# 13-inch long-range FPV quadcopter

**Who and why**
- For pilots who fly far, film, or lift small loads through video goggles, and want a craft that is ready built. They bring their own battery.

**Volume**
- 4,000 a year.

**Targets**
- Payload: 4 kg, on a separate carrier bolted under the belly.
- Mass without battery: 3 kg at most.
- Size with propellers turning: within 850 x 850 mm.
- Peak rating on a full eight-cell pack (33.6 V): 8 kW, 60 N of lift per rotor at 10,700 rpm, in short bursts.
- Total lift at least twice the loaded take-off weight, on six cells as well as eight.
- Steady hover at full load, in air up to 40 °C.
- Control and live video out to 20 km in open country.
- Pilot's camera set by hand from level to at least 35° up.
- Takes a 10 g level landing on its own feet, with the heaviest pack and no payload.
- A pilot can change an arm with its motor in the field, with hand keys and no soldering.
- Settings and flight logs can be reached without opening the craft.

**Must fit**
- Lithium packs of six to eight cells, 1.3 to 2.8 kg, up to 190 x 80 x 75 mm, with an XT90 plug.
- FPV cameras 19 mm wide, with M2 side threads, one on the pivot and one 6 mm above it.
- SMA video antennas.

**Environment**
- Outdoors in dry weather, from 0 °C; dust, wet grass, tarmac.

**Our shop**
- We machine, mould, form sheet metal, print and assemble electronics. Regular suppliers cover castings, pressings, extrusions, rubber, springs, finishing and the usual drone components. We do not handle fibre laminates.

**Design reasoning**

## What the craft has to lift

At the brief's limits it weighs 3 + 2.8 + 4 = 9.8 kg, or 96 N. Hover takes 24 N a rotor, and twice the weight takes 48 N. The 60 N rating covers that on eight cells; six give only 38 N.

A 10 g landing without payload puts (2.64 + 2.8) x 98.1 / 4 = 133 N on each motor mount. The 2.64 kg is my estimate of the craft's own mass.

## Decisions

**1. Rotors 610 mm apart on the diagonal.** Neighbouring axes are then 431 mm apart. The 330 mm discs clear each other by 101 mm and sweep 761 mm.
- At 540 mm, a front disc would pass within 3 mm of the corner of the largest pack. At 610 mm the gap is 36 mm.
- Filling the 850 mm limit would lengthen each arm by 63 mm, for more mass and bending and no more lift.

**2. Battery on top, payload below.** A pack under the belly would take the carrier's place. The pack lies on 2.5 mm EPDM pads, which stand above the 1.65 mm screw heads. A 25 mm strap holds it, and its plug meets an XT90 socket at the tail.

**3. Square tube arms between two plates.** Each arm is 20 x 20 x 1.2 mm 6061-T6.
- The weakest section is at the outer M4 hole, 133 mm from the centre, where the section modulus is about 424 mm³.
- Full thrust gives 60 x 172 / 424 = 24 MPa, about 73 MPa at the hole's edge; the alloy endures about 97 MPa in fatigue.
- The landing, taken on the outer edge of the foot, gives 133 x 217 / 424 = 68 MPa. The alloy yields at 275 MPa.
- A flat bar with the same metal, 20 x 4.4 mm, would see 133 x 217 / 64.5 = 447 MPa and bend.

Moulded inserts stop the bolts from crushing the tube.

**4. Pocketed aluminium plates.** Carbon laminate would be stronger, but we do not handle it. Both centre plates are 3.5 mm 6061-T6, milled from below to a 1 mm skin. Rims, ribs and a land at every screw keep the full thickness. Pockets that face down hold no water, and the floor inside stays flat. Sixteen standoffs hold the plates 20 mm apart, the height of the tube.

**5. Direct-drive outrunners.** A 43 x 20 mm stator wound for 420 rpm/V gives 60 / (2π x 420) = 0.0227 N m per amp.
- At 60 A that is 1.36 N m, and the propeller needs 1.3 N m at 60 N.
- Hover needs about 1.3 x 24 / 60 = 0.52 N m, against 0.9 N m lasting.
- Two 696 bearings carry the shaft. Thrust goes through a retainer to the lower one.
- A gearbox would add mass and wear to reach a speed that the motor already gives.

**6. Propellers held by friction.** The M6 nut at 2.5 N m clamps with 2.5 / (0.2 x 0.006) = 2.1 kN. At a friction of 0.2 and a mean radius of 7.6 mm, the seat at first holds up to 3.2 N m against 1.3 N m. The hub creeps and the nut's insert takes some torque, so the lasting clamp has to be tested. The seat is also serrated. Two rotors turn the way that loosens a right-hand nut, so all four nuts have nylon inserts.

**7. Speed controller cooled through the belly.** It is clamped to an extruded heat sink whose 11 fins pass through the bottom plate and stand 4 mm into the airstream. I estimate 12 W in hover at 1.8 K/W, a rise of 22 K. A closed floor would keep that heat in the body. The flight controller sits above on soft isolators.

**8. Radios at nose and tail.** The video transmitter is in the nose, over its own floor vent, and feeds two antennas that lean back and outward. The 915 MHz receiver and the positioning module sit in a TPU holder at the tail, under plastic. There is no compass, because the battery leads would disturb it. Heading comes from the satellite track.

**9. Camera on a pivot and an arc slot.** The slot's ends stop the tilt at 0 and 40°. Gravity at 10 g turns the camera with about 0.0088 x 98.1 x 2.2 = 2 N mm. Four squeezed silicone washers resist it; their grip is to be tested.

**10. Arms that unplug.** Each motor ends in a three-pole MT60 plug, whose socket sits in the waist cover. Two M4 bolts hold the arm, and a lug behind it lines up the holes.

## Making it, at 4,000 a year

- **Plates, cheeks, seats, mount floors:** milled from sheet and anodised. Inner corners follow the cutter, and tabs have corner reliefs.
- **Arms:** sawn tube, drilled in a jig.
- **Covers, inserts, propellers:** moulded in PA6-GF30 with draft. The volume pays for the moulds.
- **Tail holder:** moulded in TPU, so that its eyes and clips can stretch.
- **Motor base, bell cap, flux ring:** turned; the first two are then milled.
- **Shafts:** cold headed, thread rolled, hardened and ground.
- **Pads:** die cut.
- **Bought:** wound stators, magnets, bearings, camera, radios, antennas, connectors, capacitors, strap, fasteners.

## Cables

- Two 8 AWG leads run from the tail socket to the speed controller, with two capacitors beside them.
- Three 14 AWG leads serve each motor.
- The camera's harness has a slack loop that pays out as it tilts.
- A USB-C socket in the left waist cover leads to the flight controller.

## Assembly and service

1. Build the bells, motors and arms aside.
2. Fit press nuts, standoffs, transmitter and heat sink to the bottom plate.
3. Solder the socket leads and capacitors to the speed controller on the bench. Lower it with the waist covers.
4. Add the flight controller, camera, nose covers, tail covers and tail holder.
5. Lay the arms against their lugs.
6. Slide the top plate's notch onto the wired battery socket, then bolt down. The top comes off again without soldering.
7. Join the motor plugs, and fit antennas and propellers.

To change an arm, unplug its motor, take out two bolts, slacken the top screws beside it and slide it out. The bolts and screws need fresh thread lock when they go back.

## Check against the brief

The model still has the short feet and the 420 rpm/V winding; the changes to both that are called for below are not in it yet.

| Target | Verdict |
|---|---|
| 4 kg payload | Even six cells lift 152 N against the loaded 93 N; four M4 nuts in the belly take the carrier. To be tested |
| 3 kg without battery | Met by estimate: about 2.64 kg, over my own 2.3 kg budget. To be weighed |
| 850 mm square | Met: 761 mm |
| 8 kW, 60 N, 10,700 rpm | 4 x 60 A x 33.6 V = 8.06 kW, allowed for 3 s. Lift and speed to be tested |
| Twice the weight | Eight cells: 240 / 93 = 2.6 for 3 s, to be tested. Six cells: **missed**, 152 / 93 = 1.6. Before release the stators need a winding with more rpm per volt, which takes more than 60 A for the same 60 N; winding, current limit, plugs and motor heat have to be worked out together |
| Steady hover, 40 °C | Estimated 54 A on eight cells and 72 A on six; the socket carries 90 A. Six draw more as they run down; socket and motor heat at 40 °C have to be worked out, then tested |
| 20 km links | Not shown: needs a link budget with the ground antennas, then a flight test |
| Camera to 35° | Met: 40° |
| 10 g landing | Arms 68 MPa; the plates should bend first, at a load still to be worked out. The arms alone give 133 x 172³ / (3 x 69,000 x 5,157) = 0.6 mm, so the soft tail clips, 0.3 mm up, touch the ground too: **missed**. Before release the feet must be longer, to take the landing alone; the length has to be worked out with the plates' bending, and costs some strength from the side. To be tested |
| Arm change | Met: two bolts out, the top screws beside it slackened, one plug |
| Settings and logs | Met: USB-C in the side |
| Packs, camera, antennas | Met: the largest pack takes about 315 of the strap's 400 mm; camera 19 mm, M2 screws 6 mm apart; SMA jacks. The longest, widest pack must sit 23 mm forward to clear the antennas |

**Weak spots still open**
- The belly now stands 6.5 mm off the ground, the fins 2.5 mm and the tail clips 0.3 mm. Even with longer feet, rough ground will touch them, so the new length must allow for grass, and a payload carrier needs its own legs.
- Full lift lasts 3 s. After that the socket limits the craft to 90 A. Whether the buyer needs twice the weight for longer, with a larger socket, has to be asked.
- Motors are open to dust, and the floor to wet grass. Before release the bearings need seals and the boards a coating; neither is in the model yet. Running at 0 °C is to be tested.
- There is no main fuse, because one that failed in flight would drop the craft. Pulling the battery plug isolates it, but comes too late when a crash shorts the leads. Guarded leads, or a fuse that carries 240 A for 3 s, must answer that.
- A foot should bend at about 400 N from the side, an estimate to be tested.
- The front discs stand in the upper part of a wide camera view. If that suits filming is for the buyer to say.
- The capacitors partly cover the spare mounting holes in the tail floor.

design.py (build123d, millimetres) builds the pieces and their assembly, and ends with product, the parts list, where each made piece names the folder of its shop programs. Its other words: bodies: what moves as one, the first standing still; joins: how the copies of a body hold; joints: a tree, each at 0 in the pose drawn; holds_by: the pair that keeps a setting, or hand, or load; stops: copies that meet at the end of a range; cables: drawn only; order: each copy with the way it comes from, and how far; show: about six seconds of the product at work; in_place: wound, tied or threaded where it sits; yearly: how many are made in a year; spec: the ratings, loads, sizes and flows of such a product; drives: what moves each axis; tools: tool points with their payload; balances: it walks, flies, swims or balances; tolerances: datums, sizes and fits that matter, by piece. Part 1 of 3:

FILE: design.py
"""13-inch long-range FPV quadcopter. The nose points to -y, the craft's left is +x, the feet stand on z = 0."""

import math
from functools import cache

from build123d import *


# ---------------------------------------------------------------- frame
WHEELBASE = 610
MOTOR_R = WHEELBASE / 2
PLATE = 3.5
TUBE, TUBE_CORNER = 20, 1.5
TUBE_WALL = 1.2
Z_MID = 20  # the arms' centre line
Z_FLOOR, Z_CEILING = Z_MID - TUBE / 2, Z_MID + TUBE / 2
Z_UNDER, Z_TOP = Z_FLOOR - PLATE, Z_CEILING + PLATE
# Heading of each arm, its rotor's hand (1: clockwise from above, with the waist on the arm's +y side), where a blade points
ARMS = {"front left": (-45, 1, 19), "front right": (-135, -1, 41), "rear right": (135, 1, 73), "rear left": (45, -1, 108)}
ARM_START, ARM_LEAD_IN = 60, (1.5, 0.6)  # the root end is tapered, to enter between the plates
ARM_EDGE = 0.3  # the open end is chamfered inside and out
ARM_STOP = (3, 6, 0.2)  # the lug behind it: thickness, distance from the centre line, play
ARM_BOLTS = (72, 133)
LOBE_END = 148
M2_CLEAR, M3_CLEAR, M4_CLEAR = 2.2, 3.3, 4.3
M4_HEAD, M3_HEAD = 8.96, 6.72  # ISO 10642
PRESS_NUTS = {3: (4.2, 6.3, 1.5), 4: (5.4, 7.9, 2)}  # shank, body, height
DRAFT = 1  # of all mouldings
RELIEF_R = 1.1  # the router's corner reliefs at tabs and mortises
TAB_PLAY = 0.3
PLATE_EDGE = 0.2  # the centre plates' edges are broken so far; not drawn
SKIN, MOUNT_SKIN = 1, 0.8  # the flat pieces are pocketed out of sight
POCKET_R, SMALLEST_POCKET = 1.6, 45  # corner radius, area
RIM, WINDOW_RIM, RIB, SPAR = 1.5, 1, 1.5, 3  # what keeps the full thickness: along edges, round openings, and from land to land
SCREW_LAND, NUT_LAND, BOLT_LAND = 7, 9, 12  # round M3 screws, M3 press nuts and all M4

# Centre plates, left half
WAIST = (49.5, 16)
SHOULDER_X, SHOULDER_Y = 84, 49.5
ROOT_X, ROOT_Y = 42.5, 73
NOTCH_X, NOTCH_Y = 31.5, 62
BAY_X = 25
NOSE_STEP = [(BAY_X, -89), (22.5, -93), (22.5, -114), (21.5, -119)]
NOSE_X, NOSE_Y = 21.5, -136
TAIL_Y = 146.5
LENS_NOTCH = (17, -120)
CAMERA_NOTCH = (19.8, -117)
HOLDER_NOTCH = [(11.5, 137.5), (15.5, TAIL_Y)]
WAIST_POST, SHOULDER_POST, ROOT_POST = (43, 0), (65, 42), (42.5, 65.5)
NOSE_POSTS, TAIL_POST = [(20, -83), (17, -122)], (18.5, 141.5)
POST_D = 5
PEG, PEG_HOLE = (73.5, 51), 7
OUTER_WINDOW = [(11.5, 49.5), (18, 51), (25, 45.5), (25, 39.5), (17.5, 37.5)]
INNER_WINDOW = [(3.5, 9.5), (11, 9.5), (16, 19), (16, 32.5), (9.5, 32.5), (3.5, 19)]
STRAP_X, STRAP_SLOT = 33, (34, 3.2)
TAIL_SLOTS = [(12, 75.5, 16, 5), (12, 101.5, 22, 5), (0, 90, 31, 7.5)]  # x, y, length, width
STACK = 30.5  # the usual M3 pattern of flight stacks and video transmitters
VTX_Y = -60
SPARE_Y, SPARE_SMALL = 82, 20  # spare patterns for a digital video unit
FLOOR_DIAMOND, FLOOR_VENT = 4.5, [(4.5, 5.8), (4.5, 10), (0, 14.5)]  # about the middle of the spare patterns
VTX_VENT = 26
PAYLOAD_NUT = (23, 53)  # 4 x M4
WINDOW_RIB_Y, SLOT_RIB_Y, TAIL_RIB_Y = 35, 87, 120  # cross ribs: between the top plate's windows and its tail slots, and under the tail's floor
BRIDGE_Y, BRIDGE_W = -41, 12  # the bottom plate is solid between the fins and the transmitter's vent

# Battery pads
PAD_T, PAD_CORNER = 2.5, 1
FRONT_PAD = [(1.5, -41), (9, -33.5), (12.5, -33.5), (11, -50), (16, -54), (16, -59), (13.5, -63), (13.5, -78), (10.5, -81), (4, -81), (1.5, -78)]
CENTRE_PAD = [(6, 6), (10, 8.5), (19, 8.5), (20, 21), (23, 24.5), (30.5, 16)]
REAR_PAD = [(7, 48.5), (11, 51.5), (25, 51.5), (25, 54), (19, 60)]

# Motor mount, along the arm from the motor's axis
MOUNT_END = 50.5
CROSS_BOLT, UPRIGHT_BOLT = 41.5, 30
TAB = 11
CHEEK_H = 38.5
CHEEK = [(26.5, 6), (31, 0), (46, 0), (MOUNT_END, 6), (MOUNT_END, CHEEK_H - 5.5), (46, CHEEK_H), (31, CHEEK_H), (21, 23)]
CHEEK_SLOT = (15.5, 14.5, 20, 4)  # along, height, length, width
SEAT_D = 46
SEAT_HOLE = 16
CHEEK_POCKET_X = 34.5  # its ears and feet are solid
END_POCKET = (13.5, 15.5)  # between the tabs of seat and floor
FLOOR_WINDOW = (51, 16)
MOTOR_PCD = 30  # 4 x M4
INSERT_W, INSERT_WEB = TUBE - 2 * TUBE_WALL - 0.3, 1.6  # anti-crush inserts, with room for the epoxy that beds them
ROOT_SLEEVE, TIP_SLEEVE, INSERT_PLAY, INSERT_FILLET = 8.5, 6.5, 0.3, 0.8

# Covers
LIP_GAP, WALL_OUT, WALL_IN, LIP_DROP = 0.3, 1.5, 1, 0.5
WALL_LAND, WALL_FOOT = 0.8, WALL_OUT + 0.25  # the flat on a mitred end; nose and tail covers have draft, and stand so far out at their lower edge
COVER_H = TUBE - LIP_GAP  # the screws clamp standoffs and arms, never a cover
Z_COVER = Z_FLOOR + COVER_H
Z_LIP, Z_RIM = Z_UNDER + LIP_DROP, Z_TOP - LIP_DROP
REBATE_DRAFT, BORE_DRAFT = 3, 0.6
EYE_D, EYE_BORE, EYE_WEB, EYE_MOUTH = 8.8, POST_D + 0.4, 6.5, 3.6
COVER_X = 16
NOSE_LIP_END, NOSE_FRONT, NOSE_CHEEK = -113, -135, 3.5
VENT, VENT_EDGE = (7, 14, 4), 0.8  # width, height, height of each point; their chamfer
NOSE_VENTS, TAIL_VENTS = [-104], [92, 104.5, 117, 129.5]
CAMERA_ACCESS = 9.5
PLUG_OFFSET, PLUG_PINS, PLUG_R = 20, [(-1.7, 2.9), (-1.7, -2.9), (3.1, 0)], 3.2  # MT60
SOCKET_START, PLUG_SEAM, PLUG_END = 88, 113, 131.5
SOCKET_PLAY, SOCKET_STOP = 0.2, 0.7  # room for its epoxy; the ledge behind it
DECK_T, PEG_CORE = 2.5, 3.4  # the two decks between which the socket lies
BULGE_START, BULGE_RAMP = 67, 4.5
BULGE = [(2, 8.5), (4.5, 8.5), (8.5, 4.5)]  # from the plug's axis: outward, up
USB_Y, USB_Z, USB_SCREWS, USB_MOUTH = 9, Z_FLOOR + COVER_H / 2, 14.5, (9, 3.3)  # USB-C
USB_PROUD = 1.3  # the mouth stands within 0.3 of the screw heads, so that a plug's 12.35 x 6.5 overmould clears them
POD = [(24, 60), (33, 60), (43.5, 73), (41.5, 81), (24, 93)]
ANTENNA_FOOT, ANTENNA_LEAN, ANTENNA_SPLAY, ANTENNA_TURN, ANTENNA_L = (34, 75.5, 28), 28, 11.5, 25, 157
POD_ROOF, POD_BACK, POD_HEEL = 2.5, 7.5, 78  # its back overhangs, down to an upright heel
POD_SEAM = 0.6  # its top lies so far under the cover's rim
POD_ROOM = (26.2, 38.1)  # open toward the waist
PIGTAIL_WAY = (30, NOTCH_Y, 14)
SMA_D, SMA_PITCH, SMA_HOLE, SMA_AF, JACK_THREAD = 6.35, 0.706, 6.6, 8, 8  # 1/4-36
FOOT_X, FOOT_H = 15, 3  # the tail cover's lug round the last standoff, on which the tail holder stands

# Tail holder
HOLDER_W, HOLDER_WALL, HOLDER_BACK, HOLDER_ROOF = 30.6, 2, 159.5, 1.5
HOLDER_STERN = (171.5, 174)  # its bowed back, at the sides and in the middle
HOLDER_EYE, HOLDER_GRIP = 8.2, POST_D - 0.2  # its eyes stretch over the standoffs
HOLDER_FRONT, HOLDER_BASE = TAIL_POST[1] - HOLDER_EYE / 2, Z_FLOOR + FOOT_H
HOLDER_ROOM = (HOLDER_BASE + HOLDER_WALL, Z_RIM - HOLDER_ROOF)  # floor and ceiling
SHELF_Z, WEB_Y = 23.5, 169
STRUT_W, STRUT_ROOT = 32, 19  # the two arms that end in the antenna's clips: width over both, height at the body
MID_BOSS_AT, MID_BOSS_D, MID_BOSS_LEAN, MID_BOSS_HOLE = (168.5, 27.2), 11.5, 28, 5.5  # the hole stands upright, not square to the face
SIDE_BOSS_AT, SIDE_BOSS_D, SIDE_BOSS_LEAN, SIDE_BOSS_TURN = (10.3, 166.6, 27.5), 10, 42, 25
SIDE_BOSS_FOOT = (8.8, 166, 11.6)  # x, y, diameter
SIDE_BOSS_CORE = (9.5, 164.4, 4)
STERN_PANEL = [(4.8, 13.6), (12.7, 9.9), (12.7, 21.8), (4.8, 21.8)]  # x, z
STERN_ARCH = [(12.5, -1), (12.5, 8.5), (5, 12), (3.5, 14)]
T_AT = (172, 4)
T_SPAN, T_BODY, T_LEAN = 150, 4.5, 8
T_CLIP, T_BORE, T_MOUTH = 7.4, T_BODY - 0.3, T_BODY - 1
T_HUB = [(0, 5.2, 5.8), (6, 5.1, 4.2), (STERN_ARCH[0][0] - 0.5, 4.9, 2.5)]  # the antenna's moulding, caught between the clips: x, thickness, height above its axis
T_STEM = (4, 8.5)

# Camera, 19 mm micro size
CAMERA_Y, CAMERA_W, CAMERA_FRONT, CAMERA_BACK = -130, 19, 2.5, 11.5
LENS_D, LENS_L = 14, 8.5
TILT, GUIDE_R = 40, 6
CAMERA_PLATE_X, CAMERA_PLATE_T, CAMERA_PLATE_Y = 11, 2.5, (-135.5, -103)
TOP_TABS, BOTTOM_TAB = [(-130.5, 4), (-114, 6)], (-109, 6)  # y, length

# ---------------------------------------------------------------- motor 4320, heights from its underside
MOTOR_D, BASE_D = 50, 49.5
BASE_FLOOR, BASE_RIM, BASE_BEVEL, BASE_ROOM = 5, 9.5, 2.5, 45
BASE_GROOVES, CAP_GROOVES, GROOVE = (4.2, 5.6, 7), (35.4, 36.8, 38.2), (0.6, 0.3)
BASE_WINDOW = (12.5, 21, 12, 2.2)  # inner and outer radius, spoke, corner
LEAD_NOTCH = (13, 8)  # open below; the rim bridges it and keeps the leads off the flux ring
TUBE_D, TUBE_SEAT_D, TUBE_TOP, TUBE_BORE = 19, 22, 33, 13
BEARING = (6, 15, 5)  # 696
BEARING_Z = (4, TUBE_TOP - BEARING[2])
STATOR_D, STATOR_H, STATOR_Z, TEETH = 43, 20, 10.5, 12
YOKE_D, TOOTH_W, SHOE, SLOT_MOUTH, END_TURN = 25, 3.6, 1.2, 2, 3.6
POLES, AIR_GAP, MAGNET_ARC = 14, 0.3, 20
RING_BORE, RING_Z = 46, (10, 33.5)  # its 2 mm wall carries the magnets' flux at 1.7 T
CAP_ROOM, CAP_CEILING, CAP_RIM, CAP_BEVEL, CAP_CROWN = STATOR_D + 2 * AIR_GAP, 39, 42.5, (3, 1.5), 45
CAP_HUB, PROP_Z = 22, 48.5
CAP_WINDOW, SPOKES = (11.5, 21, 3, 1.7), 6
FINGER_W, FINGER_H = 2, 2  # between the magnets
SERRATIONS, SERRATION_DEPTH = 20, 0.2  # on the propeller's seat
SHAFT_D, SHAFT_TOP, COLLAR_D, THREAD_Z = 6, 73, 8.5, 57
SHAFT_END, SHAFT_CENTRE, SHAFT_PITCH = 0.7, 2, 1
THREAD_BLANK, RUN_OUT = SHAFT_D - 0.65 * SHAFT_PITCH, (1, 0.6)  # the rolled thread runs out on its blank: the neck's and its cone's length
CAP_BORE, PRESS_Z = 6.5, (47, 48)  # the M6 thread passes it freely; where the shaft's press seat tapers off
PRELOAD_CORD, PRELOAD_GAP = 1.5, 1.2  # the O-ring under the collar takes up the end play, squeezed 20%
COLLAR_Z = TUBE_TOP + PRELOAD_GAP
SHAFT_PLAY = 0.01  # the shaft slides in its bearings, so the bell pulls off by hand
SHAFT_TAP, SHAFT_HOLE = 7, 9  # M3
SHAFT_PRESS, RING_PRESS, BEARING_PRESS, PLUG_PRESS = 0.03, 0.07, 0.01, 0.04  # interference on the diameter
RETAINER, RETAINER_BORE = (8.5, 1), 3.2
WASHER, WASHER_BORE = (20, 2), 6.2
LEAD_IN, EDGE, RING_EDGE = 0.3, 0.5, 0.2

# Propeller 13 x 7, three blades
PROP_D, BLADES = 330, 3
HUB_D, HUB_H, PROP_BORE, BLADE_Z = 23, 11, 6.05, 6
HUB_POCKETS, HUB_POCKET_R, HUB_POCKET_D, HUB_SKIN = 9, 7.4, 3.7, 2.5
# Radius, leading and trailing edge, blade angle, thickness
BLADE = [(6, 8, -7.5, 22, 4.2), (22, 12.2, -10, 28, 3.8), (38, 14.8, -11, 31, 3.3), (54, 15.3, -11.3, 28, 2.9), (70, 14.8, -10.7, 22.5, 2.6), (86, 13.8, -9.6, 18.5, 2.3),
         (102, 12.5, -8.3, 15.5, 2), (118, 10.9, -7, 13.5, 1.8), (134, 9.2, -5.7, 12, 1.6), (150, 7.4, -4.5, 11, 1.4), (166, 5.6, -3.5, 10, 1.2)]
BLADE_EDGE, CAMBER, TIP_R, TIP_RISE = 0.8, 0.035, 7, 1

# ---------------------------------------------------------------- electrics
BOARD_T, BOARD_CORNER, ESC_HOLE, FC_HOLE = 1.6, 3, 3.2, 4
ESC_SIZE, ESC_TAB = (74, 82), (53, 8.5)
FC_SIZE = (50, 54)
SINK_SIZE, SINK_T, SINK_BOSS = (61, 72), 2.3, (7, 3.5)  # the speed controller is clamped on its four tapped bosses
GAP_PAD, GAP_PAD_X = (11, 70, 1.5), 25  # a strip under each row of transistors, squeezed to the bosses' 1.2
FIN_T, FIN_PITCH, FIN_L, FIN_H = 1.5, 4.5, 62, 7.5  # along the flight, 4 proud of the belly
FIN_BANKS, FIN_PLAY = [(-25.25, 3), (0, 5), (25.25, 3)], 1.4  # x and number of fins
NUT_H = 2.4  # ISO 4032 M3
ISOLATOR_D, ISOLATOR_FOOT, ISOLATOR_H = 6.5, 3, 6.5  # 7 high when free; they carry the flight controller alone
Z_ESC = Z_FLOOR + SINK_BOSS[1]
Z_ISOLATOR = Z_ESC + BOARD_T + NUT_H
Z_FC = Z_ISOLATOR + ISOLATOR_FOOT
PHASE_X, PHASE_YS = 33.8, (6, 18, 30)
BATTERY_PAD, CAPACITOR_PAD = (12, 44.8), (3.8, 47)  # the second lies midway between a capacitor's two holes
PHASE_HOLE, BATTERY_HOLE = 3, 5
HARNESS_Y, VIDEO_PLUG_X, RADIO_PLUG_X, FC_USB_Y = -33, 13, 9, 5  # JST-SH sockets on the boards
CAPACITOR, CAPACITOR_X, CAPACITOR_Y = (12.5, 25), 6.5, 50  # two side by side, which share the bridges' ripple current
CAPACITOR_WIRE, CAPACITOR_PITCH = 0.6, 5  # their leads
VTX_SIZE, VTX_FAN = (36, 36, 13), (25, 6)  # its fan and fins face the vent in the floor
XT90_Y, XT90_FLANGE, XT90_BODY, XT90_SCREWS, XT90_PINS, XT90_PIN_D = 129.5, (42, 15.6, 3), (22.4, 11.2, 13), 33, 11, 4.5
GPS_SIZE, RECEIVER_SIZE = (18, 16, 6), (11, 16, 3.5)
STRAP_W, STRAP_T, STRAP_END_Z = 25, 1.6, 45.5
STITCH, STITCH_INSET = 0.6, 2.2
BUCKLE_X, BUCKLE_Z, BUCKLE_WIRE = -37.5, (47, 59.5), 2.5
PHASE_WIRE, BATTERY_WIRE = 3.4, 6.5  # 14 and 8 AWG silicone
SIGNAL_WIRE, SIGNAL_PITCH = 0.8, 1  # 30 AWG on JST-SH
SLEEVE_R, SLEEVE_BEND = (22, 27), (30, 35)  # its straight end, then the radius and angle of its bend toward the arm
SLEEVE_BORE, SLEEVE_WALL = (3 * PHASE_WIRE + 0.4, PHASE_WIRE + 0.2), 1  # as shrunk

BOTTOM = (Align.CENTER, Align.CENTER, Align.MIN)
TOP = (Align.CENTER, Align.CENTER, Align.MAX)


def both(points):
    return [(s * x, y) for x, y in points for s in (1, -1)]


def four(points):
    return [(sx * x, sy * y) for x, y in points for sx in (1, -1) for sy in (1, -1)]


def symmetric(half):
    """The whole outline from its +x half."""
    return [*half, *((-x, y) for x, y in reversed(half))]


def turned(x, y, angle):
    a = math.radians(angle)
    return (x * math.cos(a) - y * math.sin(a), x * math.sin(a) + y * math.cos(a))


def outline(points, radius=0):
    """A polygon with rounded corners, facing +z."""
    area = sum(a[0] * b[1] - a[1] * b[0] for a, b in zip(points, [*points[1:], points[0]]))
    with BuildSketch() as shape:
        Polygon(*(points if area > 0 else points[::-1]), align=None)
        if radius:
            fillet(shape.vertices(), radius)
    return shape.sketch


def section(points):
    """Half the section of a turned piece, from (radius, z)."""
    return Plane.XZ * outline(points)


def sectors(inner, outer, spoke, corner, count, start=0):
    """Windows between straight spokes, the first centred on the angle start."""
    with BuildSketch() as windows:
        Circle(outer)
        Circle(inner, mode=Mode.SUBTRACT)
        with PolarLocations(outer, count, start + 180 / count):
            Rectangle(2 * outer, spoke, mode=Mode.SUBTRACT)
        fillet([v for v in windows.vertices() if abs(v.Y) > 1e-6], corner)
    return windows.sketch


def mirrored(part, plane=Plane.YZ):
    with BuildPart() as other:
        mirror(part, about=plane)
    return other.part


POSTS = both([WAIST_POST, TAIL_POST, *NOSE_POSTS]) + four([SHOULDER_POST, ROOT_POST])
ARM_HOLES = [turned(r, 0, heading) for heading, _, _ in ARMS.values() for r in ARM_BOLTS]
STACK_HOLES = four([(STACK / 2, STACK / 2)])
VTX_HOLES = [(x, y + VTX_Y) for x, y in STACK_HOLES]
SPARE_HOLES = [(x, y + SPARE_Y) for x, y in STACK_HOLES]
ARM_ROOT = turned(ARM_BOLTS[0], 0, 45)
MOTOR_HOLES = [turned(MOTOR_PCD / 2, 0, 90 * k) for k in range(4)]
XT90_HOLES = both([(XT90_SCREWS / 2, XT90_Y)])
PAYLOAD_HOLES = four([PAYLOAD_NUT])
FIN_XS = [x + (k - (count - 1) / 2) * FIN_PITCH for x, count in FIN_BANKS for k in range(count)]
T_SEAT = Pos(0, *T_AT) * Rot(T_LEAN, 0, 0)
PADS = {"front": FRONT_PAD, "centre": symmetric([*((x, -y) for x, y in CENTRE_PAD), *reversed(CENTRE_PAD)]), "rear": symmetric(REAR_PAD)}
CAMERA_TAB_X = CAMERA_PLATE_X + CAMERA_PLATE_T / 2
ANTENNA_SEATS = [Pos(s * ANTENNA_FOOT[0], *ANTENNA_FOOT[1:]) * Rot(-ANTENNA_LEAN, 0, 0) * Rot(0, s * ANTENNA_SPLAY, -s * ANTENNA_TURN) for s in (1, -1)]


# ================================================================ centre plates
@cache
def body_outline(lobes=True):
    """The plan of both centre plates; without its lobes it is the line that the covers follow."""
    across = TUBE / math.sqrt(2)
    lobe = [turned(LOBE_END, s * TUBE / 2, 45) for s in (-1, 1)] if lobes else [(SHOULDER_X, ROOT_Y)]
    shoulder = [(SHOULDER_X, SHOULDER_X - across)] if lobes else []
    root = [(ROOT_Y - across, ROOT_Y)] if lobes else []
    quarter = [WAIST, (SHOULDER_X, SHOULDER_Y), *shoulder, *lobe, *root, (ROOT_X, ROOT_Y), (NOTCH_X, NOTCH_Y), (BAY_X, NOTCH_Y)]
    half = [(NOSE_X, NOSE_Y), *reversed(NOSE_STEP), *((x, -y) for x, y in reversed(quarter)), *quarter, (BAY_X, TAIL_Y)]
    with BuildSketch() as plan:
        add(outline(symmetric(half)))
        fillet([v for v in plan.vertices() if abs(v.X) + abs(v.Y) > 1.4 * LOBE_END], 5)
        corners = [Vector(p) for p in symmetric(half)]
        fillet([v for v in plan.vertices() if any((Vector(v) - c).length < 1e-4 for c in corners)], 2)
    return plan.sketch


def notch(width, end):
    """A round-cornered notch in the nose."""
    return outline(symmetric([(width / 2, NOSE_Y - 10), (width / 2, end)]), 2)


def tab_slot(length):
    """A round-ended slot that takes a camera plate's square tab."""
    width = CAMERA_PLATE_T + TAB_PLAY
    with BuildSketch() as slot:
        SlotCenterToCenter(length + TAB_PLAY - math.sqrt(width ** 2 - CAMERA_PLATE_T ** 2), width, rotation=90)
    return slot.sketch


def left_and_right(*lines):
    return [[(s * x, y) for x, y in line] for line in lines for s in (1, -1)]


def each_quarter(*lines):
    return [[(x, s * y) for x, y in line] for line in left_and_right(*lines) for s in (1, -1)]


def across(y, x=BAY_X):
    return [(-x, y), (x, y)]


def rib(start, end, width):
    with BuildSketch() as bar:
        SlotCenterPoint((Vector(start) + Vector(end)) / 2, end, width)
    return bar.face()


def plate_pockets(plan, lands, ribs):
    """The round-cornered pockets in a centre plate. They leave its rims, its lands (diameter, places) and its ribs (width, lines)."""
    shoulder_rim = [p + v for p, v in zip(SHOULDER_POST, turned(SCREW_LAND, 0, -45))]
    arm_ribs = each_quarter([(ROOT_X, ROOT_Y), ROOT_POST, ARM_ROOT, SHOULDER_POST, shoulder_rim], [turned(ARM_BOLTS[1], s * TUBE / 2, 45) for s in (1, -1)])
    lands, ribs = [(SCREW_LAND, POSTS), (BOLT_LAND, ARM_HOLES), *lands], [(RIB, [*arm_ribs, across(NOSE_POSTS[0][1])]), *ribs]
    with BuildSketch() as centres:  # all that lies a corner's radius from the walls
        add(Face(plan.outer_wire().offset_2d(-RIM - POCKET_R)))
        add([Face(opening.offset_2d(WINDOW_RIM + POCKET_R)) for opening in plan.inner_wires()], mode=Mode.SUBTRACT)
        add([rib(*ends, width + 2 * POCKET_R) for width, lines in ribs for line in lines for ends in zip(line, line[1:])], mode=Mode.SUBTRACT)
        for d, places in lands:
            with Locations(places):
                Circle(d / 2 + POCKET_R, mode=Mode.SUBTRACT)
    with BuildSketch() as pockets:
        add([pocket for face in centres.faces() if (pocket := Face(face.outer_wire().offset_2d(POCKET_R))).area > SMALLEST_POCKET])
    return pockets.sketch


def make_top_plate():
    root_y, edge_x, strap_y = NOTCH_Y + RIB / 2, BAY_X - RIM / 2, (STRAP_SLOT[0] - STRAP_SLOT[1]) / 2
    ribs = [across(SLOT_RIB_Y), *(across(s * root_y) for s in (1, -1)), *(across(s * WINDOW_RIB_Y, WINDOW_RIB_Y) for s in (1, -1)),
            *each_quarter([(STRAP_X, WAIST[1]), WAIST], [(edge_x, NOTCH_Y), (edge_x, OUTER_WINDOW[2][1])], [PEG, (PEG[0] + PEG_HOLE, PEG[1] - PEG_HOLE)]),
            *left_and_right([(TAIL_SLOTS[0][0], root_y), TAIL_SLOTS[0][:2]], [(CAMERA_TAB_X, TOP_TABS[1][0]), (CAMERA_TAB_X, NOSE_Y)])]
    spars = [across(0, WAIST[0]), *each_quarter([ARM_ROOT, (WINDOW_RIB_Y, WINDOW_RIB_Y), INNER_WINDOW[2]], [(NOTCH_X, NOTCH_Y - RIM), ROOT_POST]),
             *left_and_right([(STRAP_X - SPAR, -strap_y), (STRAP_X - SPAR, strap_y)])]
    lands = [(NUT_LAND, XT90_HOLES), (PEG_HOLE + 2 * WINDOW_RIM, four([PEG]))]
    with BuildPart() as plate:
        with BuildSketch() as plan:
            add(body_outline())
            add(notch(*LENS_NOTCH), mode=Mode.SUBTRACT)
            socket_front = (HOLDER_NOTCH[0][0], XT90_Y - XT90_BODY[1] / 2 - 0.2)  # the notch runs on under the battery socket, which slides in with its leads on
            add(outline(symmetric([socket_front, *HOLDER_NOTCH, (HOLDER_NOTCH[1][0], TAIL_Y + 10)]), 2), mode=Mode.SUBTRACT)
            for window in (OUTER_WINDOW, INNER_WINDOW):
                for sx, sy in four([(1, 1)]):
                    add(outline([(sx * x, sy * y) for x, y in window], 2), mode=Mode.SUBTRACT)
            with Locations(both([(STRAP_X, 0)])):
                SlotOverall(*STRAP_SLOT, rotation=90, mode=Mode.SUBTRACT)
            for x, y, length, width in TAIL_SLOTS:
                with Locations(*{(x, y), (-x, y)}):
                    SlotOverall(length, width, rotation=90, mode=Mode.SUBTRACT)
            for y, length in TOP_TABS:
                with Locations(both([(CAMERA_TAB_X, y)])):
                    add(tab_slot(length), mode=Mode.SUBTRACT)
        extrude(amount=PLATE)
        with Locations((0, 0, PLATE)):
            with Locations(POSTS):
                Hole(M3_CLEAR / 2)
            with Locations(XT90_HOLES):
                Hole(PRESS_NUTS[3][0] / 2)
            with Locations(four([PEG])):
                Hole(PEG_HOLE / 2)
            with Locations(ARM_HOLES):
                CounterSinkHole(M4_CLEAR / 2, M4_HEAD / 2, counter_sink_angle=90)
        extrude(plate_pockets(plan.face(), lands, [(RIB, ribs), (SPAR, spars)]), PLATE - SKIN, mode=Mode.SUBTRACT)
    return plate.part


def make_bottom_plate():
    """Its pockets face the ground, so they hold no rain, and the floor inside is flat."""
    half, fin_corner = STACK / 2, (SINK_SIZE[0] / 2, FIN_L / 2)
    ribs = [across(SPARE_Y + half), across(TAIL_RIB_Y), *each_quarter([(BAY_X - RIM / 2, NOTCH_Y), (BAY_X - RIM / 2, PAYLOAD_NUT[1])]),
            *left_and_right([(fin_corner[0], 0), (WAIST[0], 0)], [PAYLOAD_NUT, (half, SPARE_Y - half), (0, SPARE_Y)], [(0, VTX_Y), (half, VTX_Y - half), NOSE_POSTS[0]],
                            [(CAMERA_TAB_X, BOTTOM_TAB[0]), (CAMERA_TAB_X, CAMERA_NOTCH[1]), NOSE_POSTS[1]])]
    spars = [across(PAYLOAD_NUT[1], PAYLOAD_NUT[0]), *(across(s * (fin_corner[1] + SPAR), fin_corner[0]) for s in (1, -1)),
             *each_quarter([PAYLOAD_NUT, ARM_ROOT, fin_corner], [(PAYLOAD_NUT[0], NOTCH_Y - RIM), (NOTCH_X, NOTCH_Y - RIM), ROOT_POST])]
    lands = [(SCREW_LAND, VTX_HOLES + SPARE_HOLES + [(x, y + SPARE_Y) for x, y in four([(SPARE_SMALL / 2, SPARE_SMALL / 2)])]), (BOLT_LAND, PAYLOAD_HOLES)]
    solid = [(SCREW_LAND, left_and_right([(half, -fin_corner[1]), (half, fin_corner[1])])),
             (BRIDGE_W, [[(-PAYLOAD_NUT[0], -PAYLOAD_NUT[1]), *across(BRIDGE_Y, half), (PAYLOAD_NUT[0], -PAYLOAD_NUT[1])]])]
    with BuildPart() as plate:
        with BuildSketch() as plan:
            add(body_outline())
            add(notch(*CAMERA_NOTCH), mode=Mode.SUBTRACT)
            for x, count in FIN_BANKS:
                with Locations((x, 0)):
                    RectangleRounded((count - 1) * FIN_PITCH + FIN_T + FIN_PLAY, FIN_L + 2 * FIN_PLAY, 2, mode=Mode.SUBTRACT)
            with Locations((0, VTX_Y)):
                Circle(VTX_VENT / 2, mode=Mode.SUBTRACT)
            with Locations((0, SPARE_Y)):
                add(outline([turned(FLOOR_DIAMOND, 0, 90 * k) for k in range(4)], 1.6), mode=Mode.SUBTRACT)
                with PolarLocations(0, 2):
                    add(outline([*FLOOR_VENT, *((-x, y) for x, y in FLOOR_VENT[-2::-1])], 1.6), mode=Mode.SUBTRACT)
            with Locations(both([(CAMERA_TAB_X, BOTTOM_TAB[0])])):
                add(tab_slot(BOTTOM_TAB[1]), mode=Mode.SUBTRACT)
        extrude(amount=PLATE)
        with Locations((0, 0, PLATE)):
            with Locations(POSTS + STACK_HOLES + VTX_HOLES + SPARE_HOLES):
                Hole(M3_CLEAR / 2)
            with Locations((0, SPARE_Y)), GridLocations(SPARE_SMALL, SPARE_SMALL, 2, 2):
                Hole(M2_CLEAR / 2)
            with Locations(ARM_HOLES + PAYLOAD_HOLES):
                Hole(PRESS_NUTS[4][0] / 2)
        extrude(plate_pockets(plan.face(), lands, [(RIB, ribs), (SPAR, spars), *solid]), PLATE - SKIN, mode=Mode.SUBTRACT)
    return plate.part


def make_camera_plate():
    """Lies flat: x is the craft's y, y is its z."""
    front, back = CAMERA_PLATE_Y
    with BuildPart() as plate:
        with BuildSketch():
            add(outline([(front, Z_FLOOR), (back, Z_FLOOR), (back, Z_CEILING), (front, Z_CEILING)]))
            for (y, length), z, way in [*((tab, Z_CEILING, 1) for tab in TOP_TABS), (BOTTOM_TAB, Z_FLOOR, -1)]:
                with Locations((y, z + way * PLATE / 2)):
                    Rectangle(length, PLATE)
                with Locations((y, z)), GridLocations(length + 2 * RELIEF_R, 0, 2, 1):
                    Circle(RELIEF_R, mode=Mode.SUBTRACT)
            with Locations((TOP_TABS[1][0], Z_MID)):
                SlotOverall(17, 13, mode=Mode.SUBTRACT)
            SlotArc(guide_arc(), M2_CLEAR, mode=Mode.SUBTRACT)
        extrude(amount=CAMERA_PLATE_T)
        with Locations((CAMERA_Y, Z_MID, CAMERA_PLATE_T)):
            Hole(M2_CLEAR / 2)
    return plate.part


def guide_arc():
    """The way of the camera's guide screw, whose ends limit the tilt."""
    return Edge.make_circle(GUIDE_R, Plane((CAMERA_Y, Z_MID, 0)), 90 - TILT, 90)


def pad(points):
    with BuildPart() as rubber:
        extrude(outline(points, PAD_CORNER), PAD_T)
    return rubber.part


def make_front_pad():
    return pad(PADS["front"])


def make_centre_pad():
    return pad(PADS["centre"])


def make_rear_pad():
    return pad(PADS["rear"])


# ================================================================ arms and motor mounts
def tube_section():
    with BuildSketch() as tube:
        RectangleRounded(TUBE, TUBE, TUBE_CORNER)
        Rectangle(TUBE - 2 * TUBE_WALL, TUBE - 2 * TUBE_WALL, mode=Mode.SUBTRACT)
    return tube.sketch


def make_arm():
    """Along x, measured from the craft's centre, about its own centre line."""
    with BuildPart() as arm:
        extrude(Plane.YZ.offset(ARM_START) * tube_section(), MOTOR_R + MOUNT_END - ARM_START)
        chamfer(arm.edges().group_by(Axis.X)[-1], ARM_EDGE)
        length, depth = ARM_LEAD_IN
        for s in (1, -1):
            extrude(Plane.XZ * outline([(ARM_START, s * TUBE / 2), (ARM_START + length, s * TUBE / 2), (ARM_START, s * (TUBE / 2 - depth))]), TUBE / 2, both=True, mode=Mode.SUBTRACT)
        with Locations([(r, 0) for r in ARM_BOLTS]):
            Cylinder(M4_CLEAR / 2, TUBE, mode=Mode.SUBTRACT)
        with Locations((MOTOR_R, 0)):
            with Locations(both([(UPRIGHT_BOLT, 0)])):
                Cylinder(M3_CLEAR / 2, TUBE, mode=Mode.SUBTRACT)
            with Locations(both([(CROSS_BOLT, 0)])):
                Cylinder(M3_CLEAR / 2, TUBE, rotation=(90, 0, 0), mode=Mode.SUBTRACT)
    return arm.part


def insert(half, sleeve, bore, upright, across=()):
    """A web that slides into the tube and carries a sleeve round each bolt."""
    halves, lean = [Pos(x, y) * Rot(flip, 0, 0) for x, y in both([(upright, 0)]) for flip in (0, 180)], INSERT_W / 2 * math.tan(math.radians(DRAFT))
    with BuildPart() as ladder:
        with BuildSketch():
            Rectangle(2 * (half + INSERT_FILLET + 1) + sleeve, INSERT_W)
            chamfer(vertices(), 1)
            SlotOverall(2 * upright - sleeve - 6, INSERT_W - 6, mode=Mode.SUBTRACT)
        extrude(amount=INSERT_WEB / 2, both=True)
        with Locations(halves):
            Cone(sleeve / 2, sleeve / 2 - lean, INSERT_W / 2, align=BOTTOM)
        fillet([e for e in ladder.edges().filter_by(GeomType.CIRCLE) if abs(abs(e.arc_center.X) - upright) < 1e-6 and abs(e.arc_center.Z) < INSERT_WEB], INSERT_FILLET)
        for x in across:
            with BuildSketch(Plane.XZ) as boss:
                with Locations(both([(x, 0)])):
                    Circle(sleeve / 2 - 0.25)
                    Rectangle(sleeve + 2 * INSERT_FILLET, INSERT_WEB)
                fillet([v for v in boss.vertices() if abs(abs(v.X) - x) < sleeve / 2 and abs(v.Y) > 1e-6], INSERT_FILLET)
            extrude(amount=INSERT_W / 2, both=True)
            with Locations(both([(x, 0)])):
                Cylinder(bore / 2, INSERT_W, rotation=(90, 0, 0), mode=Mode.SUBTRACT)
        with Locations(halves):
            Cone(bore / 2, bore / 2 + lean, INSERT_W / 2, align=BOTTOM, mode=Mode.SUBTRACT)
    return ladder.part


def make_root_insert():
    half = (ARM_BOLTS[1] - ARM_BOLTS[0]) / 2
    return insert(half, ROOT_SLEEVE, M4_CLEAR + INSERT_PLAY, half)


def make_tip_insert():
    return insert(CROSS_BOLT, TIP_SLEEVE, M3_CLEAR + INSERT_PLAY, UPRIGHT_BOLT, [CROSS_BOLT])


def make_mount_cheek():
    """Lies with its pocketed inner face on z = 0: x runs along the arm, y is the craft's z. Its lower ears are the feet."""
    along, height, length, width = CHEEK_SLOT
    with BuildPart() as cheek:
        with BuildSketch():
            add(outline(symmetric(CHEEK), 2))
            with Locations(both([(along, height)])):
                SlotOverall(length, width, mode=Mode.SUBTRACT)
            with Locations((0, Z_MID)):
                with Locations(four([(CROSS_BOLT, (TUBE + PLATE) / 2)])):
                    Rectangle(TAB + TAB_PLAY, PLATE + TAB_PLAY, mode=Mode.SUBTRACT)
                    with GridLocations(TAB + TAB_PLAY - 2 * RELIEF_R, PLATE + TAB_PLAY, 2, 2):
                        Circle(RELIEF_R, mode=Mode.SUBTRACT)
        extrude(amount=PLATE)
        with Locations(*[(x, y, PLATE) for x, y in both([(CROSS_BOLT, Z_MID)])]):
            Hole(M3_CLEAR / 2)
        with BuildSketch() as pocket:
            add(outline(symmetric(CHEEK)))
            offset(amount=-WINDOW_RIM)
            with Locations((0, CHEEK[0][1] + WINDOW_RIM)):
                Rectangle(2 * CHEEK_POCKET_X, Z_TOP - CHEEK[0][1] - 2 * WINDOW_RIM, align=(Align.CENTER, Align.MIN), mode=Mode.INTERSECT)
            fillet([v for v in pocket.vertices() if abs(v.X) > CHEEK[0][0]], POCKET_R)
            with Locations(both([(along, height)])):
                SlotOverall(length + 2 * WINDOW_RIM, width + 2 * WINDOW_RIM, mode=Mode.SUBTRACT)
        extrude(amount=PLATE - MOUNT_SKIN, mode=Mode.SUBTRACT)
    return cheek.part


def tabbed_strip():
    """What seat and floor share: a strip as wide as the tube, with four tabs for the cheeks."""
    with BuildSketch() as strip:
        Rectangle(2 * MOUNT_END - 2, TUBE)
        with Locations(both([(CROSS_BOLT, 0)])):
            Rectangle(TAB, TUBE + 2 * PLATE)
            with GridLocations(TAB + 2 * RELIEF_R, TUBE, 2, 2):
                Circle(RELIEF_R, mode=Mode.SUBTRACT)
    return strip.sketch


def end_pockets():
    with BuildSketch() as pockets, Locations(both([(UPRIGHT_BOLT + (NUT_LAND + END_POCKET[0]) / 2, 0)])):
        RectangleRounded(*END_POCKET, POCKET_R)
    return pockets.sketch


def make_motor_seat():
    """Lies with its underside, which is countersunk, on z = 0."""
    with BuildPart() as seat:
        with BuildSketch() as plan:
            add(tabbed_strip())
            Circle(SEAT_D / 2)
            fillet([v for v in plan.vertices() if abs(abs(v.Y) - TUBE / 2) < 1e-6 and abs(v.X) < SEAT_D / 2], 2)
            Circle(SEAT_HOLE / 2, mode=Mode.SUBTRACT)
            with BuildSketch(mode=Mode.SUBTRACT) as vents:  # under the motor's four windows, where they lie beside the tube
                Circle(BASE_WINDOW[1])
                Rectangle(SEAT_D, TUBE, mode=Mode.SUBTRACT)
                Rectangle(BASE_WINDOW[2], SEAT_D, mode=Mode.SUBTRACT)
                fillet(vents.vertices(), 1.2)
        extrude(amount=PLATE)
        with Locations(Rot(180, 0, 0)):
            with Locations(MOTOR_HOLES):
                CounterSinkHole(M4_CLEAR / 2, M4_HEAD / 2, counter_sink_angle=90)
            with Locations(both([(UPRIGHT_BOLT, 0)])):
                Hole(M3_CLEAR / 2)
        extrude(end_pockets(), PLATE - MOUNT_SKIN, mode=Mode.SUBTRACT)
    return seat.part


def make_mount_floor():
    with BuildPart() as floor:
        with BuildSketch():
            add(tabbed_strip())
            RectangleRounded(*FLOOR_WINDOW, 2, mode=Mode.SUBTRACT)
        extrude(amount=PLATE)
        extrude(end_pockets(), PLATE - MOUNT_SKIN, mode=Mode.SUBTRACT)
        with Locations(*[(x, y, PLATE) for x, y in both([(UPRIGHT_BOLT, 0)])]):
            Hole(PRESS_NUTS[3][0] / 2)
    return floor.part


# ================================================================ covers, drawn where they sit
@cache
def body_offset(amount):
    with BuildSketch() as plan:
        add(body_outline(False))
        offset(amount=amount)
    return plan.sketch


def slope(height, angle=DRAFT):
    return height * math.tan(math.radians(angle))


def wall_plan(region, outside=WALL_FOOT):
    """The band along the plates' edge, within a region."""
    with BuildSketch() as band:
        add(body_offset(outside))
        add(body_offset(-WALL_IN), mode=Mode.SUBTRACT)
        add(outline(region), mode=Mode.INTERSECT)
    return band.sketch


@cache
def rebates():
    """The room of the bottom and the top plate, which leaves a cover the lips that wrap their edges."""
    rooms = []
    for z, depth, angle in ((Z_LIP, Z_FLOOR - Z_LIP, REBATE_DRAFT), (Z_RIM, Z_COVER - Z_RIM, DRAFT)):
        with BuildPart() as room:
            plan = body_offset(LIP_GAP + slope(abs(depth), angle))
            with BuildSketch(Plane((0, 0, z), x_dir=(1, 0, 0), z_dir=(0, 0, depth))):
                add(plan if depth > 0 else mirror(plan, Plane.XZ, mode=Mode.PRIVATE))
            extrude(amount=abs(depth), taper=angle)
        rooms.append(room.part)
    return rooms


def eye(post, toward, reach, d=EYE_D, web=EYE_WEB):
    """A lug round a standoff, with a web that runs to the wall."""
    with BuildSketch() as lug:
        with Locations(Pos(post) * Rot(0, 0, toward)):
            Circle(d / 2)
            Rectangle(reach, web, align=(Align.MIN, Align.CENTER))
    return lug.sketch


def eye_bore():
    """Narrowest at the bottom plate."""
    with BuildPart() as bore, Locations((0, 0, Z_FLOOR)):
        Cone(EYE_BORE / 2, EYE_BORE / 2 + slope(TUBE, BORE_DRAFT), TUBE, align=BOTTOM)
    return bore.part


def vent_shape(grow=0.0):
    x, z = VENT[0] / 2 + grow, VENT[1] / 2 + 1.5 * grow
    point = VENT[2] * x / (VENT[0] / 2)
    return outline([(0, -z), (x, point - z), (x, z - point), (0, z), (-x, z - point), (-x, point - z)])


def vent(face):
    """A pointed window with a chamfered mouth, for the side wall whose outer face lies at x = face."""
    with BuildPart() as window:
        loft([Plane.YZ.offset(face - depth) * vent_shape(grow) for depth, grow in ((WALL_OUT + WALL_IN + 1, 0), (VENT_EDGE, 0), (-VENT_EDGE, 2 * VENT_EDGE))], ruled=True)
    return window.part


def plug_section(grow=0.0):
    """The MT60's rounded triangle: x points away from the arm, y is up."""
    with BuildSketch() as shape:
        add(outline(PLUG_PINS))
        offset(amount=PLUG_R + grow)
    return shape.sketch


def plug_plane(along):
    """Across the rear left arm's plug, looking toward the centre."""
    return Plane((*turned(along, -PLUG_OFFSET, 45), Z_MID), x_dir=(*turned(0, -1, 45), 0), z_dir=(*turned(-1, 0, 45), 0))


ARM_SIDE = (TUBE / 2 + LIP_GAP) * math.sqrt(2)  # where the line of an arm's side, with play, crosses the craft's axes
SHOULDER_FACE = SHOULDER_X + WALL_OUT
ROOT_END = ROOT_Y + WALL_FOOT - ARM_SIDE - WALL_LAND  # where the nose and tail covers end, beside an arm
SOCKET_H = 2 * (PLUG_PINS[0][1] + PLUG_R + SOCKET_PLAY)
Z_DECKS = (Z_MID - SOCKET_H / 2 - DECK_T, Z_MID + SOCKET_H / 2 + DECK_T)
WAIST_POSTS = [WAIST_POST, SHOULDER_POST, (SHOULDER_POST[0], -SHOULDER_POST[1])]


def socket_groove(grow, start):
    """The vee in which a motor socket or its leads lie, from y = start outward."""
    (back, half), _, (apex, _) = PLUG_PINS
    with BuildPart() as groove:
        with BuildSketch(plug_plane(PLUG_END)):
            add(outline([(apex, 0), *((apex - 5 * (apex - back), 5 * s * half) for s in (1, -1))]))
            offset(amount=PLUG_R + grow)
        extrude(amount=PLUG_END)
        split(bisect_by=Plane.XZ.offset(-start), keep=Keep.BOTTOM)
    return groove.part


@cache
def waist_room():
    """The room between a waist cover's decks. It opens toward the centre, and comes out through both shoulders for the sockets."""
    inner, depth = WAIST_POST[0] - EYE_D, SHOULDER_FACE - WAIST_POST[0] + EYE_D
    mouth = SHOULDER_FACE - (PLUG_OFFSET + PLUG_PINS[0][0] - PLUG_R - SOCKET_PLAY) * math.sqrt(2)
    stop = turned(SOCKET_START, -PLUG_OFFSET - PLUG_PINS[2][0] - PLUG_R, 45)[1]
    ramp = turned(BULGE_START, -PLUG_OFFSET - BULGE[1][0], 45)[1] + WALL_OUT
    with BuildPart() as room:
        extrude(body_offset(-WALL_IN), Z_TOP)
        for groove in (socket_groove(SOCKET_PLAY, stop), socket_groove(SOCKET_PLAY - SOCKET_STOP, ramp)):
            add([groove, mirrored(groove, Plane.XZ)])
        with BuildSketch(Plane.YZ.offset(inner)), Locations((0, Z_MID)):
            RectangleRounded(2 * (mouth + slope(depth)), SOCKET_H + 2 * slope(depth), PLUG_R + slope(depth))
        extrude(amount=depth, taper=DRAFT, mode=Mode.INTERSECT)
    return room.part

@cache
def waist_cover():
    far, end, side = 120, SHOULDER_FACE - ARM_SIDE - WALL_LAND, -TUBE / 2 - LIP_GAP
    with BuildPart() as cover:
        extrude(Plane.XY.offset(Z_LIP) * wall_plan([(ARM_SIDE, 0), (far, 0), (far, end), (end + ARM_SIDE, end)], WALL_OUT), Z_RIM - Z_LIP)
        add(rebates(), mode=Mode.SUBTRACT)
        with BuildPart():  # the bulge over the socket
            rise = BULGE[2][0] - BULGE[1][0]
            foot, crest = (outline([(x - drop, s * z) for s in (1, -1) for x, z in BULGE[::s]]) for drop in (rise, 0))
            loft([plug_plane(BULGE_START) * foot, plug_plane(BULGE_START + BULGE_RAMP) * crest], ruled=True)
            extrude(plug_plane(BULGE_START + BULGE_RAMP) * crest, -30)
            split(bisect_by=Plane.YZ.offset(SHOULDER_FACE), keep=Keep.BOTTOM)
            extrude(body_offset(0), Z_TOP, mode=Mode.SUBTRACT)
        with BuildSketch(Plane.XY.offset(Z_DECKS[0])):  # the decks, and their lug that stops the arm with its bolt holes in line
            thick, reach, stop = ARM_STOP[0], -ARM_STOP[1], ARM_START - ARM_STOP[2]
            add(outline([turned(x, y, 45) for x, y in ((stop - thick, reach), (stop, reach), (stop, side), (far, side), (far, -40), (stop - thick, -40))]))
            add(body_offset(0), mode=Mode.INTERSECT)
        extrude(amount=Z_DECKS[1] - Z_DECKS[0])
        with Locations((*PEG, Z_DECKS[1])):
            Cone(PEG_HOLE / 2 - LIP_GAP, PEG_HOLE / 2 - LIP_GAP - slope(Z_RIM - Z_DECKS[1]), Z_RIM - Z_DECKS[1], align=BOTTOM)
        add(peg_core(), mode=Mode.SUBTRACT)
        mirror(about=Plane.XZ)
        extrude(Plane.XY.offset(Z_DECKS[0]) * eye(WAIST_POST, 0, WAIST[0] - WAIST_POST[0], web=EYE_D), Z_DECKS[1] - Z_DECKS[0])
        add(waist_room(), mode=Mode.SUBTRACT)
        with Locations([(x, y, Z_MID) for x, y in WAIST_POSTS]):
            Cylinder(EYE_BORE / 2, TUBE, mode=Mode.SUBTRACT)
    return cover.part


def peg_core():
    """A peg is cored from below, through the lower deck."""
    height = Z_RIM - WALL_OUT - Z_FLOOR
    with BuildPart() as core, Locations((*PEG, Z_FLOOR)):
        Cone(PEG_CORE / 2 + slope(height), PEG_CORE / 2, height, align=BOTTOM)
    return core.part


def usb_holes():
    with BuildPart() as holes:
        with BuildSketch(Plane.YZ.offset(WAIST[0] - WALL_IN)), Locations((USB_Y, USB_Z)):
            SlotOverall(USB_MOUTH[0] + 0.6, USB_MOUTH[1] + 0.6, rotation=90)
            with GridLocations(0, USB_SCREWS, 1, 2):
                Circle(M2_CLEAR / 2)
        extrude(amount=WALL_IN + WALL_OUT)
    return holes.part


def make_left_waist_cover():
    with BuildPart() as cover:
        add(waist_cover())
        add(usb_holes(), mode=Mode.SUBTRACT)
    return cover.part


def make_right_waist_cover():
    return mirrored(waist_cover())


def nose_windows():
    """The vent, and the opening through which the key reaches both camera screws."""
    with BuildPart() as windows:
        with BuildSketch(Plane.YZ.offset(NOSE_X + 1)):
            with Locations((CAMERA_Y - 1, Z_MID + GUIDE_R / 3)):
                SlotCenterToCenter(GUIDE_R / 2, CAMERA_ACCESS, rotation=90)
            add(outline([(NOSE_FRONT - 2.5, Z_MID - 8.5), (CAMERA_Y, Z_MID), (NOSE_FRONT - 2.5, Z_MID + 7.5)]))
        extrude(amount=-NOSE_CHEEK - 2)
        draft(windows.faces().sort_by(Axis.X)[1:-1], Plane((NOSE_X + 1, 0, 0), z_dir=(-1, 0, 0)), DRAFT)
        with Locations([(0, y, Z_MID) for y in NOSE_VENTS]):
            add(vent(NOSE_STEP[1][0] + WALL_OUT))
    return windows.part


@cache
def make_left_nose_cover():
    side, face = NOSE_STEP[1][0], NOSE_X + WALL_FOOT - WALL_OUT
    region = [(COVER_X, -COVER_X - ARM_SIDE), (COVER_X, NOSE_LIP_END), (ROOT_END, NOSE_LIP_END), (ROOT_END, -ROOT_END - ARM_SIDE)]
    root_post = (ROOT_POST[0], -ROOT_POST[1])
    with BuildPart() as cover:
        with BuildSketch(Plane.XY.offset(Z_LIP)):
            add(wall_plan(region))
            add(outline([(side + WALL_FOOT, NOSE_LIP_END), (face, NOSE_LIP_END - 8), (face, NOSE_FRONT), (face - NOSE_CHEEK, NOSE_FRONT), (face - NOSE_CHEEK, NOSE_LIP_END - 8), (side - WALL_IN, NOSE_LIP_END)]))
            add(eye(NOSE_POSTS[0], 0, BAY_X - NOSE_POSTS[0][0]))
            add(eye(root_post, -135, 5))
        extrude(amount=Z_RIM - Z_LIP)
        draft(cover.faces().sort_by(Axis.Z)[1:-1], Plane.XY.offset(Z_LIP), DRAFT)
        add(rebates(), mode=Mode.SUBTRACT)
        add(nose_steps(), mode=Mode.SUBTRACT)
        with Locations(root_post, *NOSE_POSTS):
            add(eye_bore(), mode=Mode.SUBTRACT)
        add(nose_windows(), mode=Mode.SUBTRACT)
    return cover.part


def nose_steps():
    """Beside the camera the cover has no lips, and lies between the plates."""
    with BuildPart() as steps:
        for z, edge in ((Z_FLOOR, Z_LIP), (Z_COVER, Z_RIM)):
            lean = slope(abs(edge - z), REBATE_DRAFT)
            extrude(Plane.YZ * outline([(NOSE_Y - 5, z), (NOSE_LIP_END + lean, z), (NOSE_LIP_END + 2 * lean, edge), (NOSE_Y - 5 - lean, edge)]), ROOT_X)
    return steps.part


def make_right_nose_cover():
    return mirrored(make_left_nose_cover())


def pod_plane(back):
    """Parallel to the left pod's back, so far behind the antenna's axis."""
    return Plane(ANTENNA_SEATS[0] * Pos(0, back, 0) * Rot(-90, 0, 0))


@cache
def pod_room():
    """The jack goes in from the waist's side; one flat of its hexagon lies against the pod's back, which keeps it from turning."""
    (left, right), start = POD_ROOM, NOTCH_Y - 4
    with BuildPart() as room:
        with BuildSketch(Plane((0, start, 0), x_dir=(-1, 0, 0), z_dir=(0, 1, 0))), Locations((-(left + right) / 2, Z_MID)):
            Rectangle(right - left, Z_RIM - Z_LIP - 2 * POD_ROOF)
        extrude(amount=POD[-1][1] - start, taper=DRAFT)
        with BuildPart(mode=Mode.INTERSECT):
            extrude(outline(symmetric([(ROOT_X, start), (ROOT_X, TAIL_Y)])), Z_TOP)
            split(bisect_by=Plane(ANTENNA_SEATS[0]).offset(-POD_ROOF), keep=Keep.BOTTOM)
            extrude(body_offset(LIP_GAP), Z_TOP)
        add(pod_overhang(SMA_AF / 2 + SOCKET_PLAY, POD_HEEL - POD_ROOF), mode=Mode.SUBTRACT)
    return room.part


def pod_overhang(back, heel):
    """All that lies behind both the pod's back and its heel."""
    with BuildPart() as behind:
        extrude(outline([(COVER_X, heel + slope(ROOT_X - COVER_X, 2 * DRAFT)), (ROOT_X + 3, heel), (ROOT_X + 3, TAIL_Y), (COVER_X, TAIL_Y)]), Z_TOP)
        split(bisect_by=pod_plane(back), keep=Keep.TOP)
    return behind.part


def tail_vents():
    with BuildPart() as vents, Locations([(0, y, Z_MID) for y in TAIL_VENTS]):
        add(vent(BAY_X + WALL_OUT))
    return vents.part


@cache
def tail_cover():
    """The left one, before the jack's hole is drilled."""
    far = 160
    with BuildPart() as cover:
        with BuildSketch(Plane.XY.offset(Z_LIP)):
            add(wall_plan([(COVER_X, COVER_X + ARM_SIDE), (ROOT_END, ROOT_END + ARM_SIDE), (ROOT_END, far), (COVER_X, far)]))
            add(eye(ROOT_POST, 135, 5, web=EYE_D))
        extrude(amount=Z_RIM - Z_LIP, taper=DRAFT)
        with BuildPart():  # pod for the antenna's jack
            extrude(Plane.XY.offset(Z_LIP) * outline(POD), Z_RIM - POD_SEAM - Z_LIP, taper=DRAFT)
            extrude(body_offset(WALL_IN), Z_TOP, mode=Mode.SUBTRACT)
            split(bisect_by=Plane(ANTENNA_SEATS[0]), keep=Keep.BOTTOM)
            add(pod_overhang(POD_BACK, POD_HEEL), mode=Mode.SUBTRACT)
        with BuildSketch(Plane.XY.offset(Z_FLOOR)):  # the foot, open toward the tail holder
            add(outline([(FOOT_X, TAIL_POST[1] - EYE_D / 2), (BAY_X, TAIL_POST[1] - EYE_D / 2), (BAY_X, TAIL_Y), (FOOT_X, TAIL_Y)]))
        extrude(amount=FOOT_H)
        add(rebates(), mode=Mode.SUBTRACT)
        with Locations(ROOT_POST, TAIL_POST):
            add(eye_bore(), mode=Mode.SUBTRACT)
        with Locations((*TAIL_POST, Z_MID)):
            Box(EYE_D, EYE_MOUTH, TUBE, align=(Align.MAX, Align.CENTER, Align.CENTER), mode=Mode.SUBTRACT)
        add(tail_vents(), mode=Mode.SUBTRACT)
        add(pod_room(), mode=Mode.SUBTRACT)
    return cover.part


def make_left_tail_cover():
    with BuildPart() as cover:
        add(tail_cover())
        with Locations(ANTENNA_SEATS[0]):
            Cylinder(SMA_HOLE / 2, POD_ROOF, align=TOP, mode=Mode.SUBTRACT)
    return cover.part


def make_right_tail_cover():
    return mirrored(make_left_tail_cover())


# ================================================================ tail holder, drawn where it sits
HOLDER_STEP = TAIL_Y + LIP_GAP  # behind the plates
BAY_MOUTH = HOLDER_FRONT - 1
MID_BOSS_FACE = Plane(Pos(0, *MID_BOSS_AT) * Rot(-MID_BOSS_LEAN, 0, 0))
SIDE_BOSS_FACE = Plane(Pos(SIDE_BOSS_AT) * Rot(0, 0, SIDE_BOSS_TURN) * Rot(0, SIDE_BOSS_LEAN, 0))


def from_behind(y):
    """A sketch plane across the craft, looking forward; x and y on it are the craft's x and z."""
    return Plane.XZ.offset(-y)


@cache
def holder_keel():
    """All that lies under the holder, whose underside falls from the plates to the clips."""
    (ty, tz), r = T_AT, T_CLIP / 2
    with BuildPart() as under:
        with BuildSketch(Plane.YZ):
            add(outline([(HOLDER_FRONT - 40, -30), (ty + 40, -30), (ty + 40, tz), (ty, tz), (ty, tz - r), (HOLDER_STEP + slope(HOLDER_BASE - Z_UNDER, REBATE_DRAFT), Z_UNDER),
                         (HOLDER_STEP, HOLDER_BASE), (HOLDER_FRONT - 40, HOLDER_BASE)]))
            with Locations(T_AT):
                Circle(r, mode=Mode.SUBTRACT)
        extrude(amount=2 * HOLDER_W, both=True)
    return under.part


@cache
def holder_bay():
    """The bay of receiver and positioning module, open at both ends; in front, the roof stands free of the walls, which lie under the top plate."""
    (floor, ceiling), start = HOLDER_ROOM, BAY_MOUTH
    mouth = Plane((0, start, 0), x_dir=(-1, 0, 0), z_dir=(0, 1, 0))
    with BuildPart() as bay:
        with BuildSketch(mouth), Locations((0, (floor + ceiling) / 2)):
            RectangleRounded(HOLDER_W - 2 * HOLDER_WALL, ceiling - floor, 1.2)
        extrude(amount=HOLDER_BACK - start, taper=DRAFT)
        with BuildSketch(mouth), Locations((0, ceiling)):
            Rectangle(2 * BAY_X, ceiling - Z_COVER + slope(HOLDER_STEP - start), align=(Align.CENTER, Align.MAX))
        extrude(amount=HOLDER_STEP - start, taper=DRAFT)
    return bay.part


@cache
def holder_cores():
    """The stern and its bosses are hollow from below."""
    half, web, top, (x, y, d) = STERN_ARCH[0][0], WEB_Y - HOLDER_WALL, SHELF_Z - HOLDER_WALL, SIDE_BOSS_CORE
    with BuildPart() as cores:
        for front, height in ((HOLDER_STEP + HOLDER_WALL, HOLDER_BASE), (HOLDER_BACK - HOLDER_WALL, top)):
            extrude(outline(symmetric([(half, front), (half, web)]), 1.5), height, taper=DRAFT)
        with BuildPart():
            with Locations((x, y, top)):
                Cone(d / 2, d / 2 - slope(Z_TOP - top), Z_TOP - top, align=BOTTOM)
            split(bisect_by=SIDE_BOSS_FACE.offset(-HOLDER_WALL), keep=Keep.BOTTOM)
            mirror(about=Plane.YZ)
        with BuildPart():
            with Locations((0, MID_BOSS_AT[0], 0)):
                Cone(MID_BOSS_HOLE / 2 + slope(Z_TOP), MID_BOSS_HOLE / 2, Z_TOP, align=BOTTOM)
            split(bisect_by=MID_BOSS_FACE, keep=Keep.BOTTOM)
    return cores.part


@cache
def holder_panels():
    """The two sunk panels of the stern, the arch over the antenna's moulding, and its clips' bores and mouths."""
    face = T_AT[0] + T_CLIP
    with BuildPart() as panels:
        with BuildSketch(from_behind(face)):
            for s in (1, -1):
                add(outline([(s * x, z) for x, z in STERN_PANEL], 1.2))
            add(outline(symmetric(STERN_ARCH), 1))
        extrude(amount=face - WEB_Y, taper=DRAFT)
        with BuildSketch(Plane.YZ), Locations(T_AT):
            Circle(T_BORE / 2)
            jaw = [(0, T_MOUTH / 2), (T_BORE / 2, T_MOUTH / 2), (T_CLIP, T_CLIP / 2)]
            add(outline([(y, s * z) for s in (1, -1) for y, z in jaw[::s]]))
        extrude(amount=STRUT_W / 2 + 1, both=True)
    return panels.part
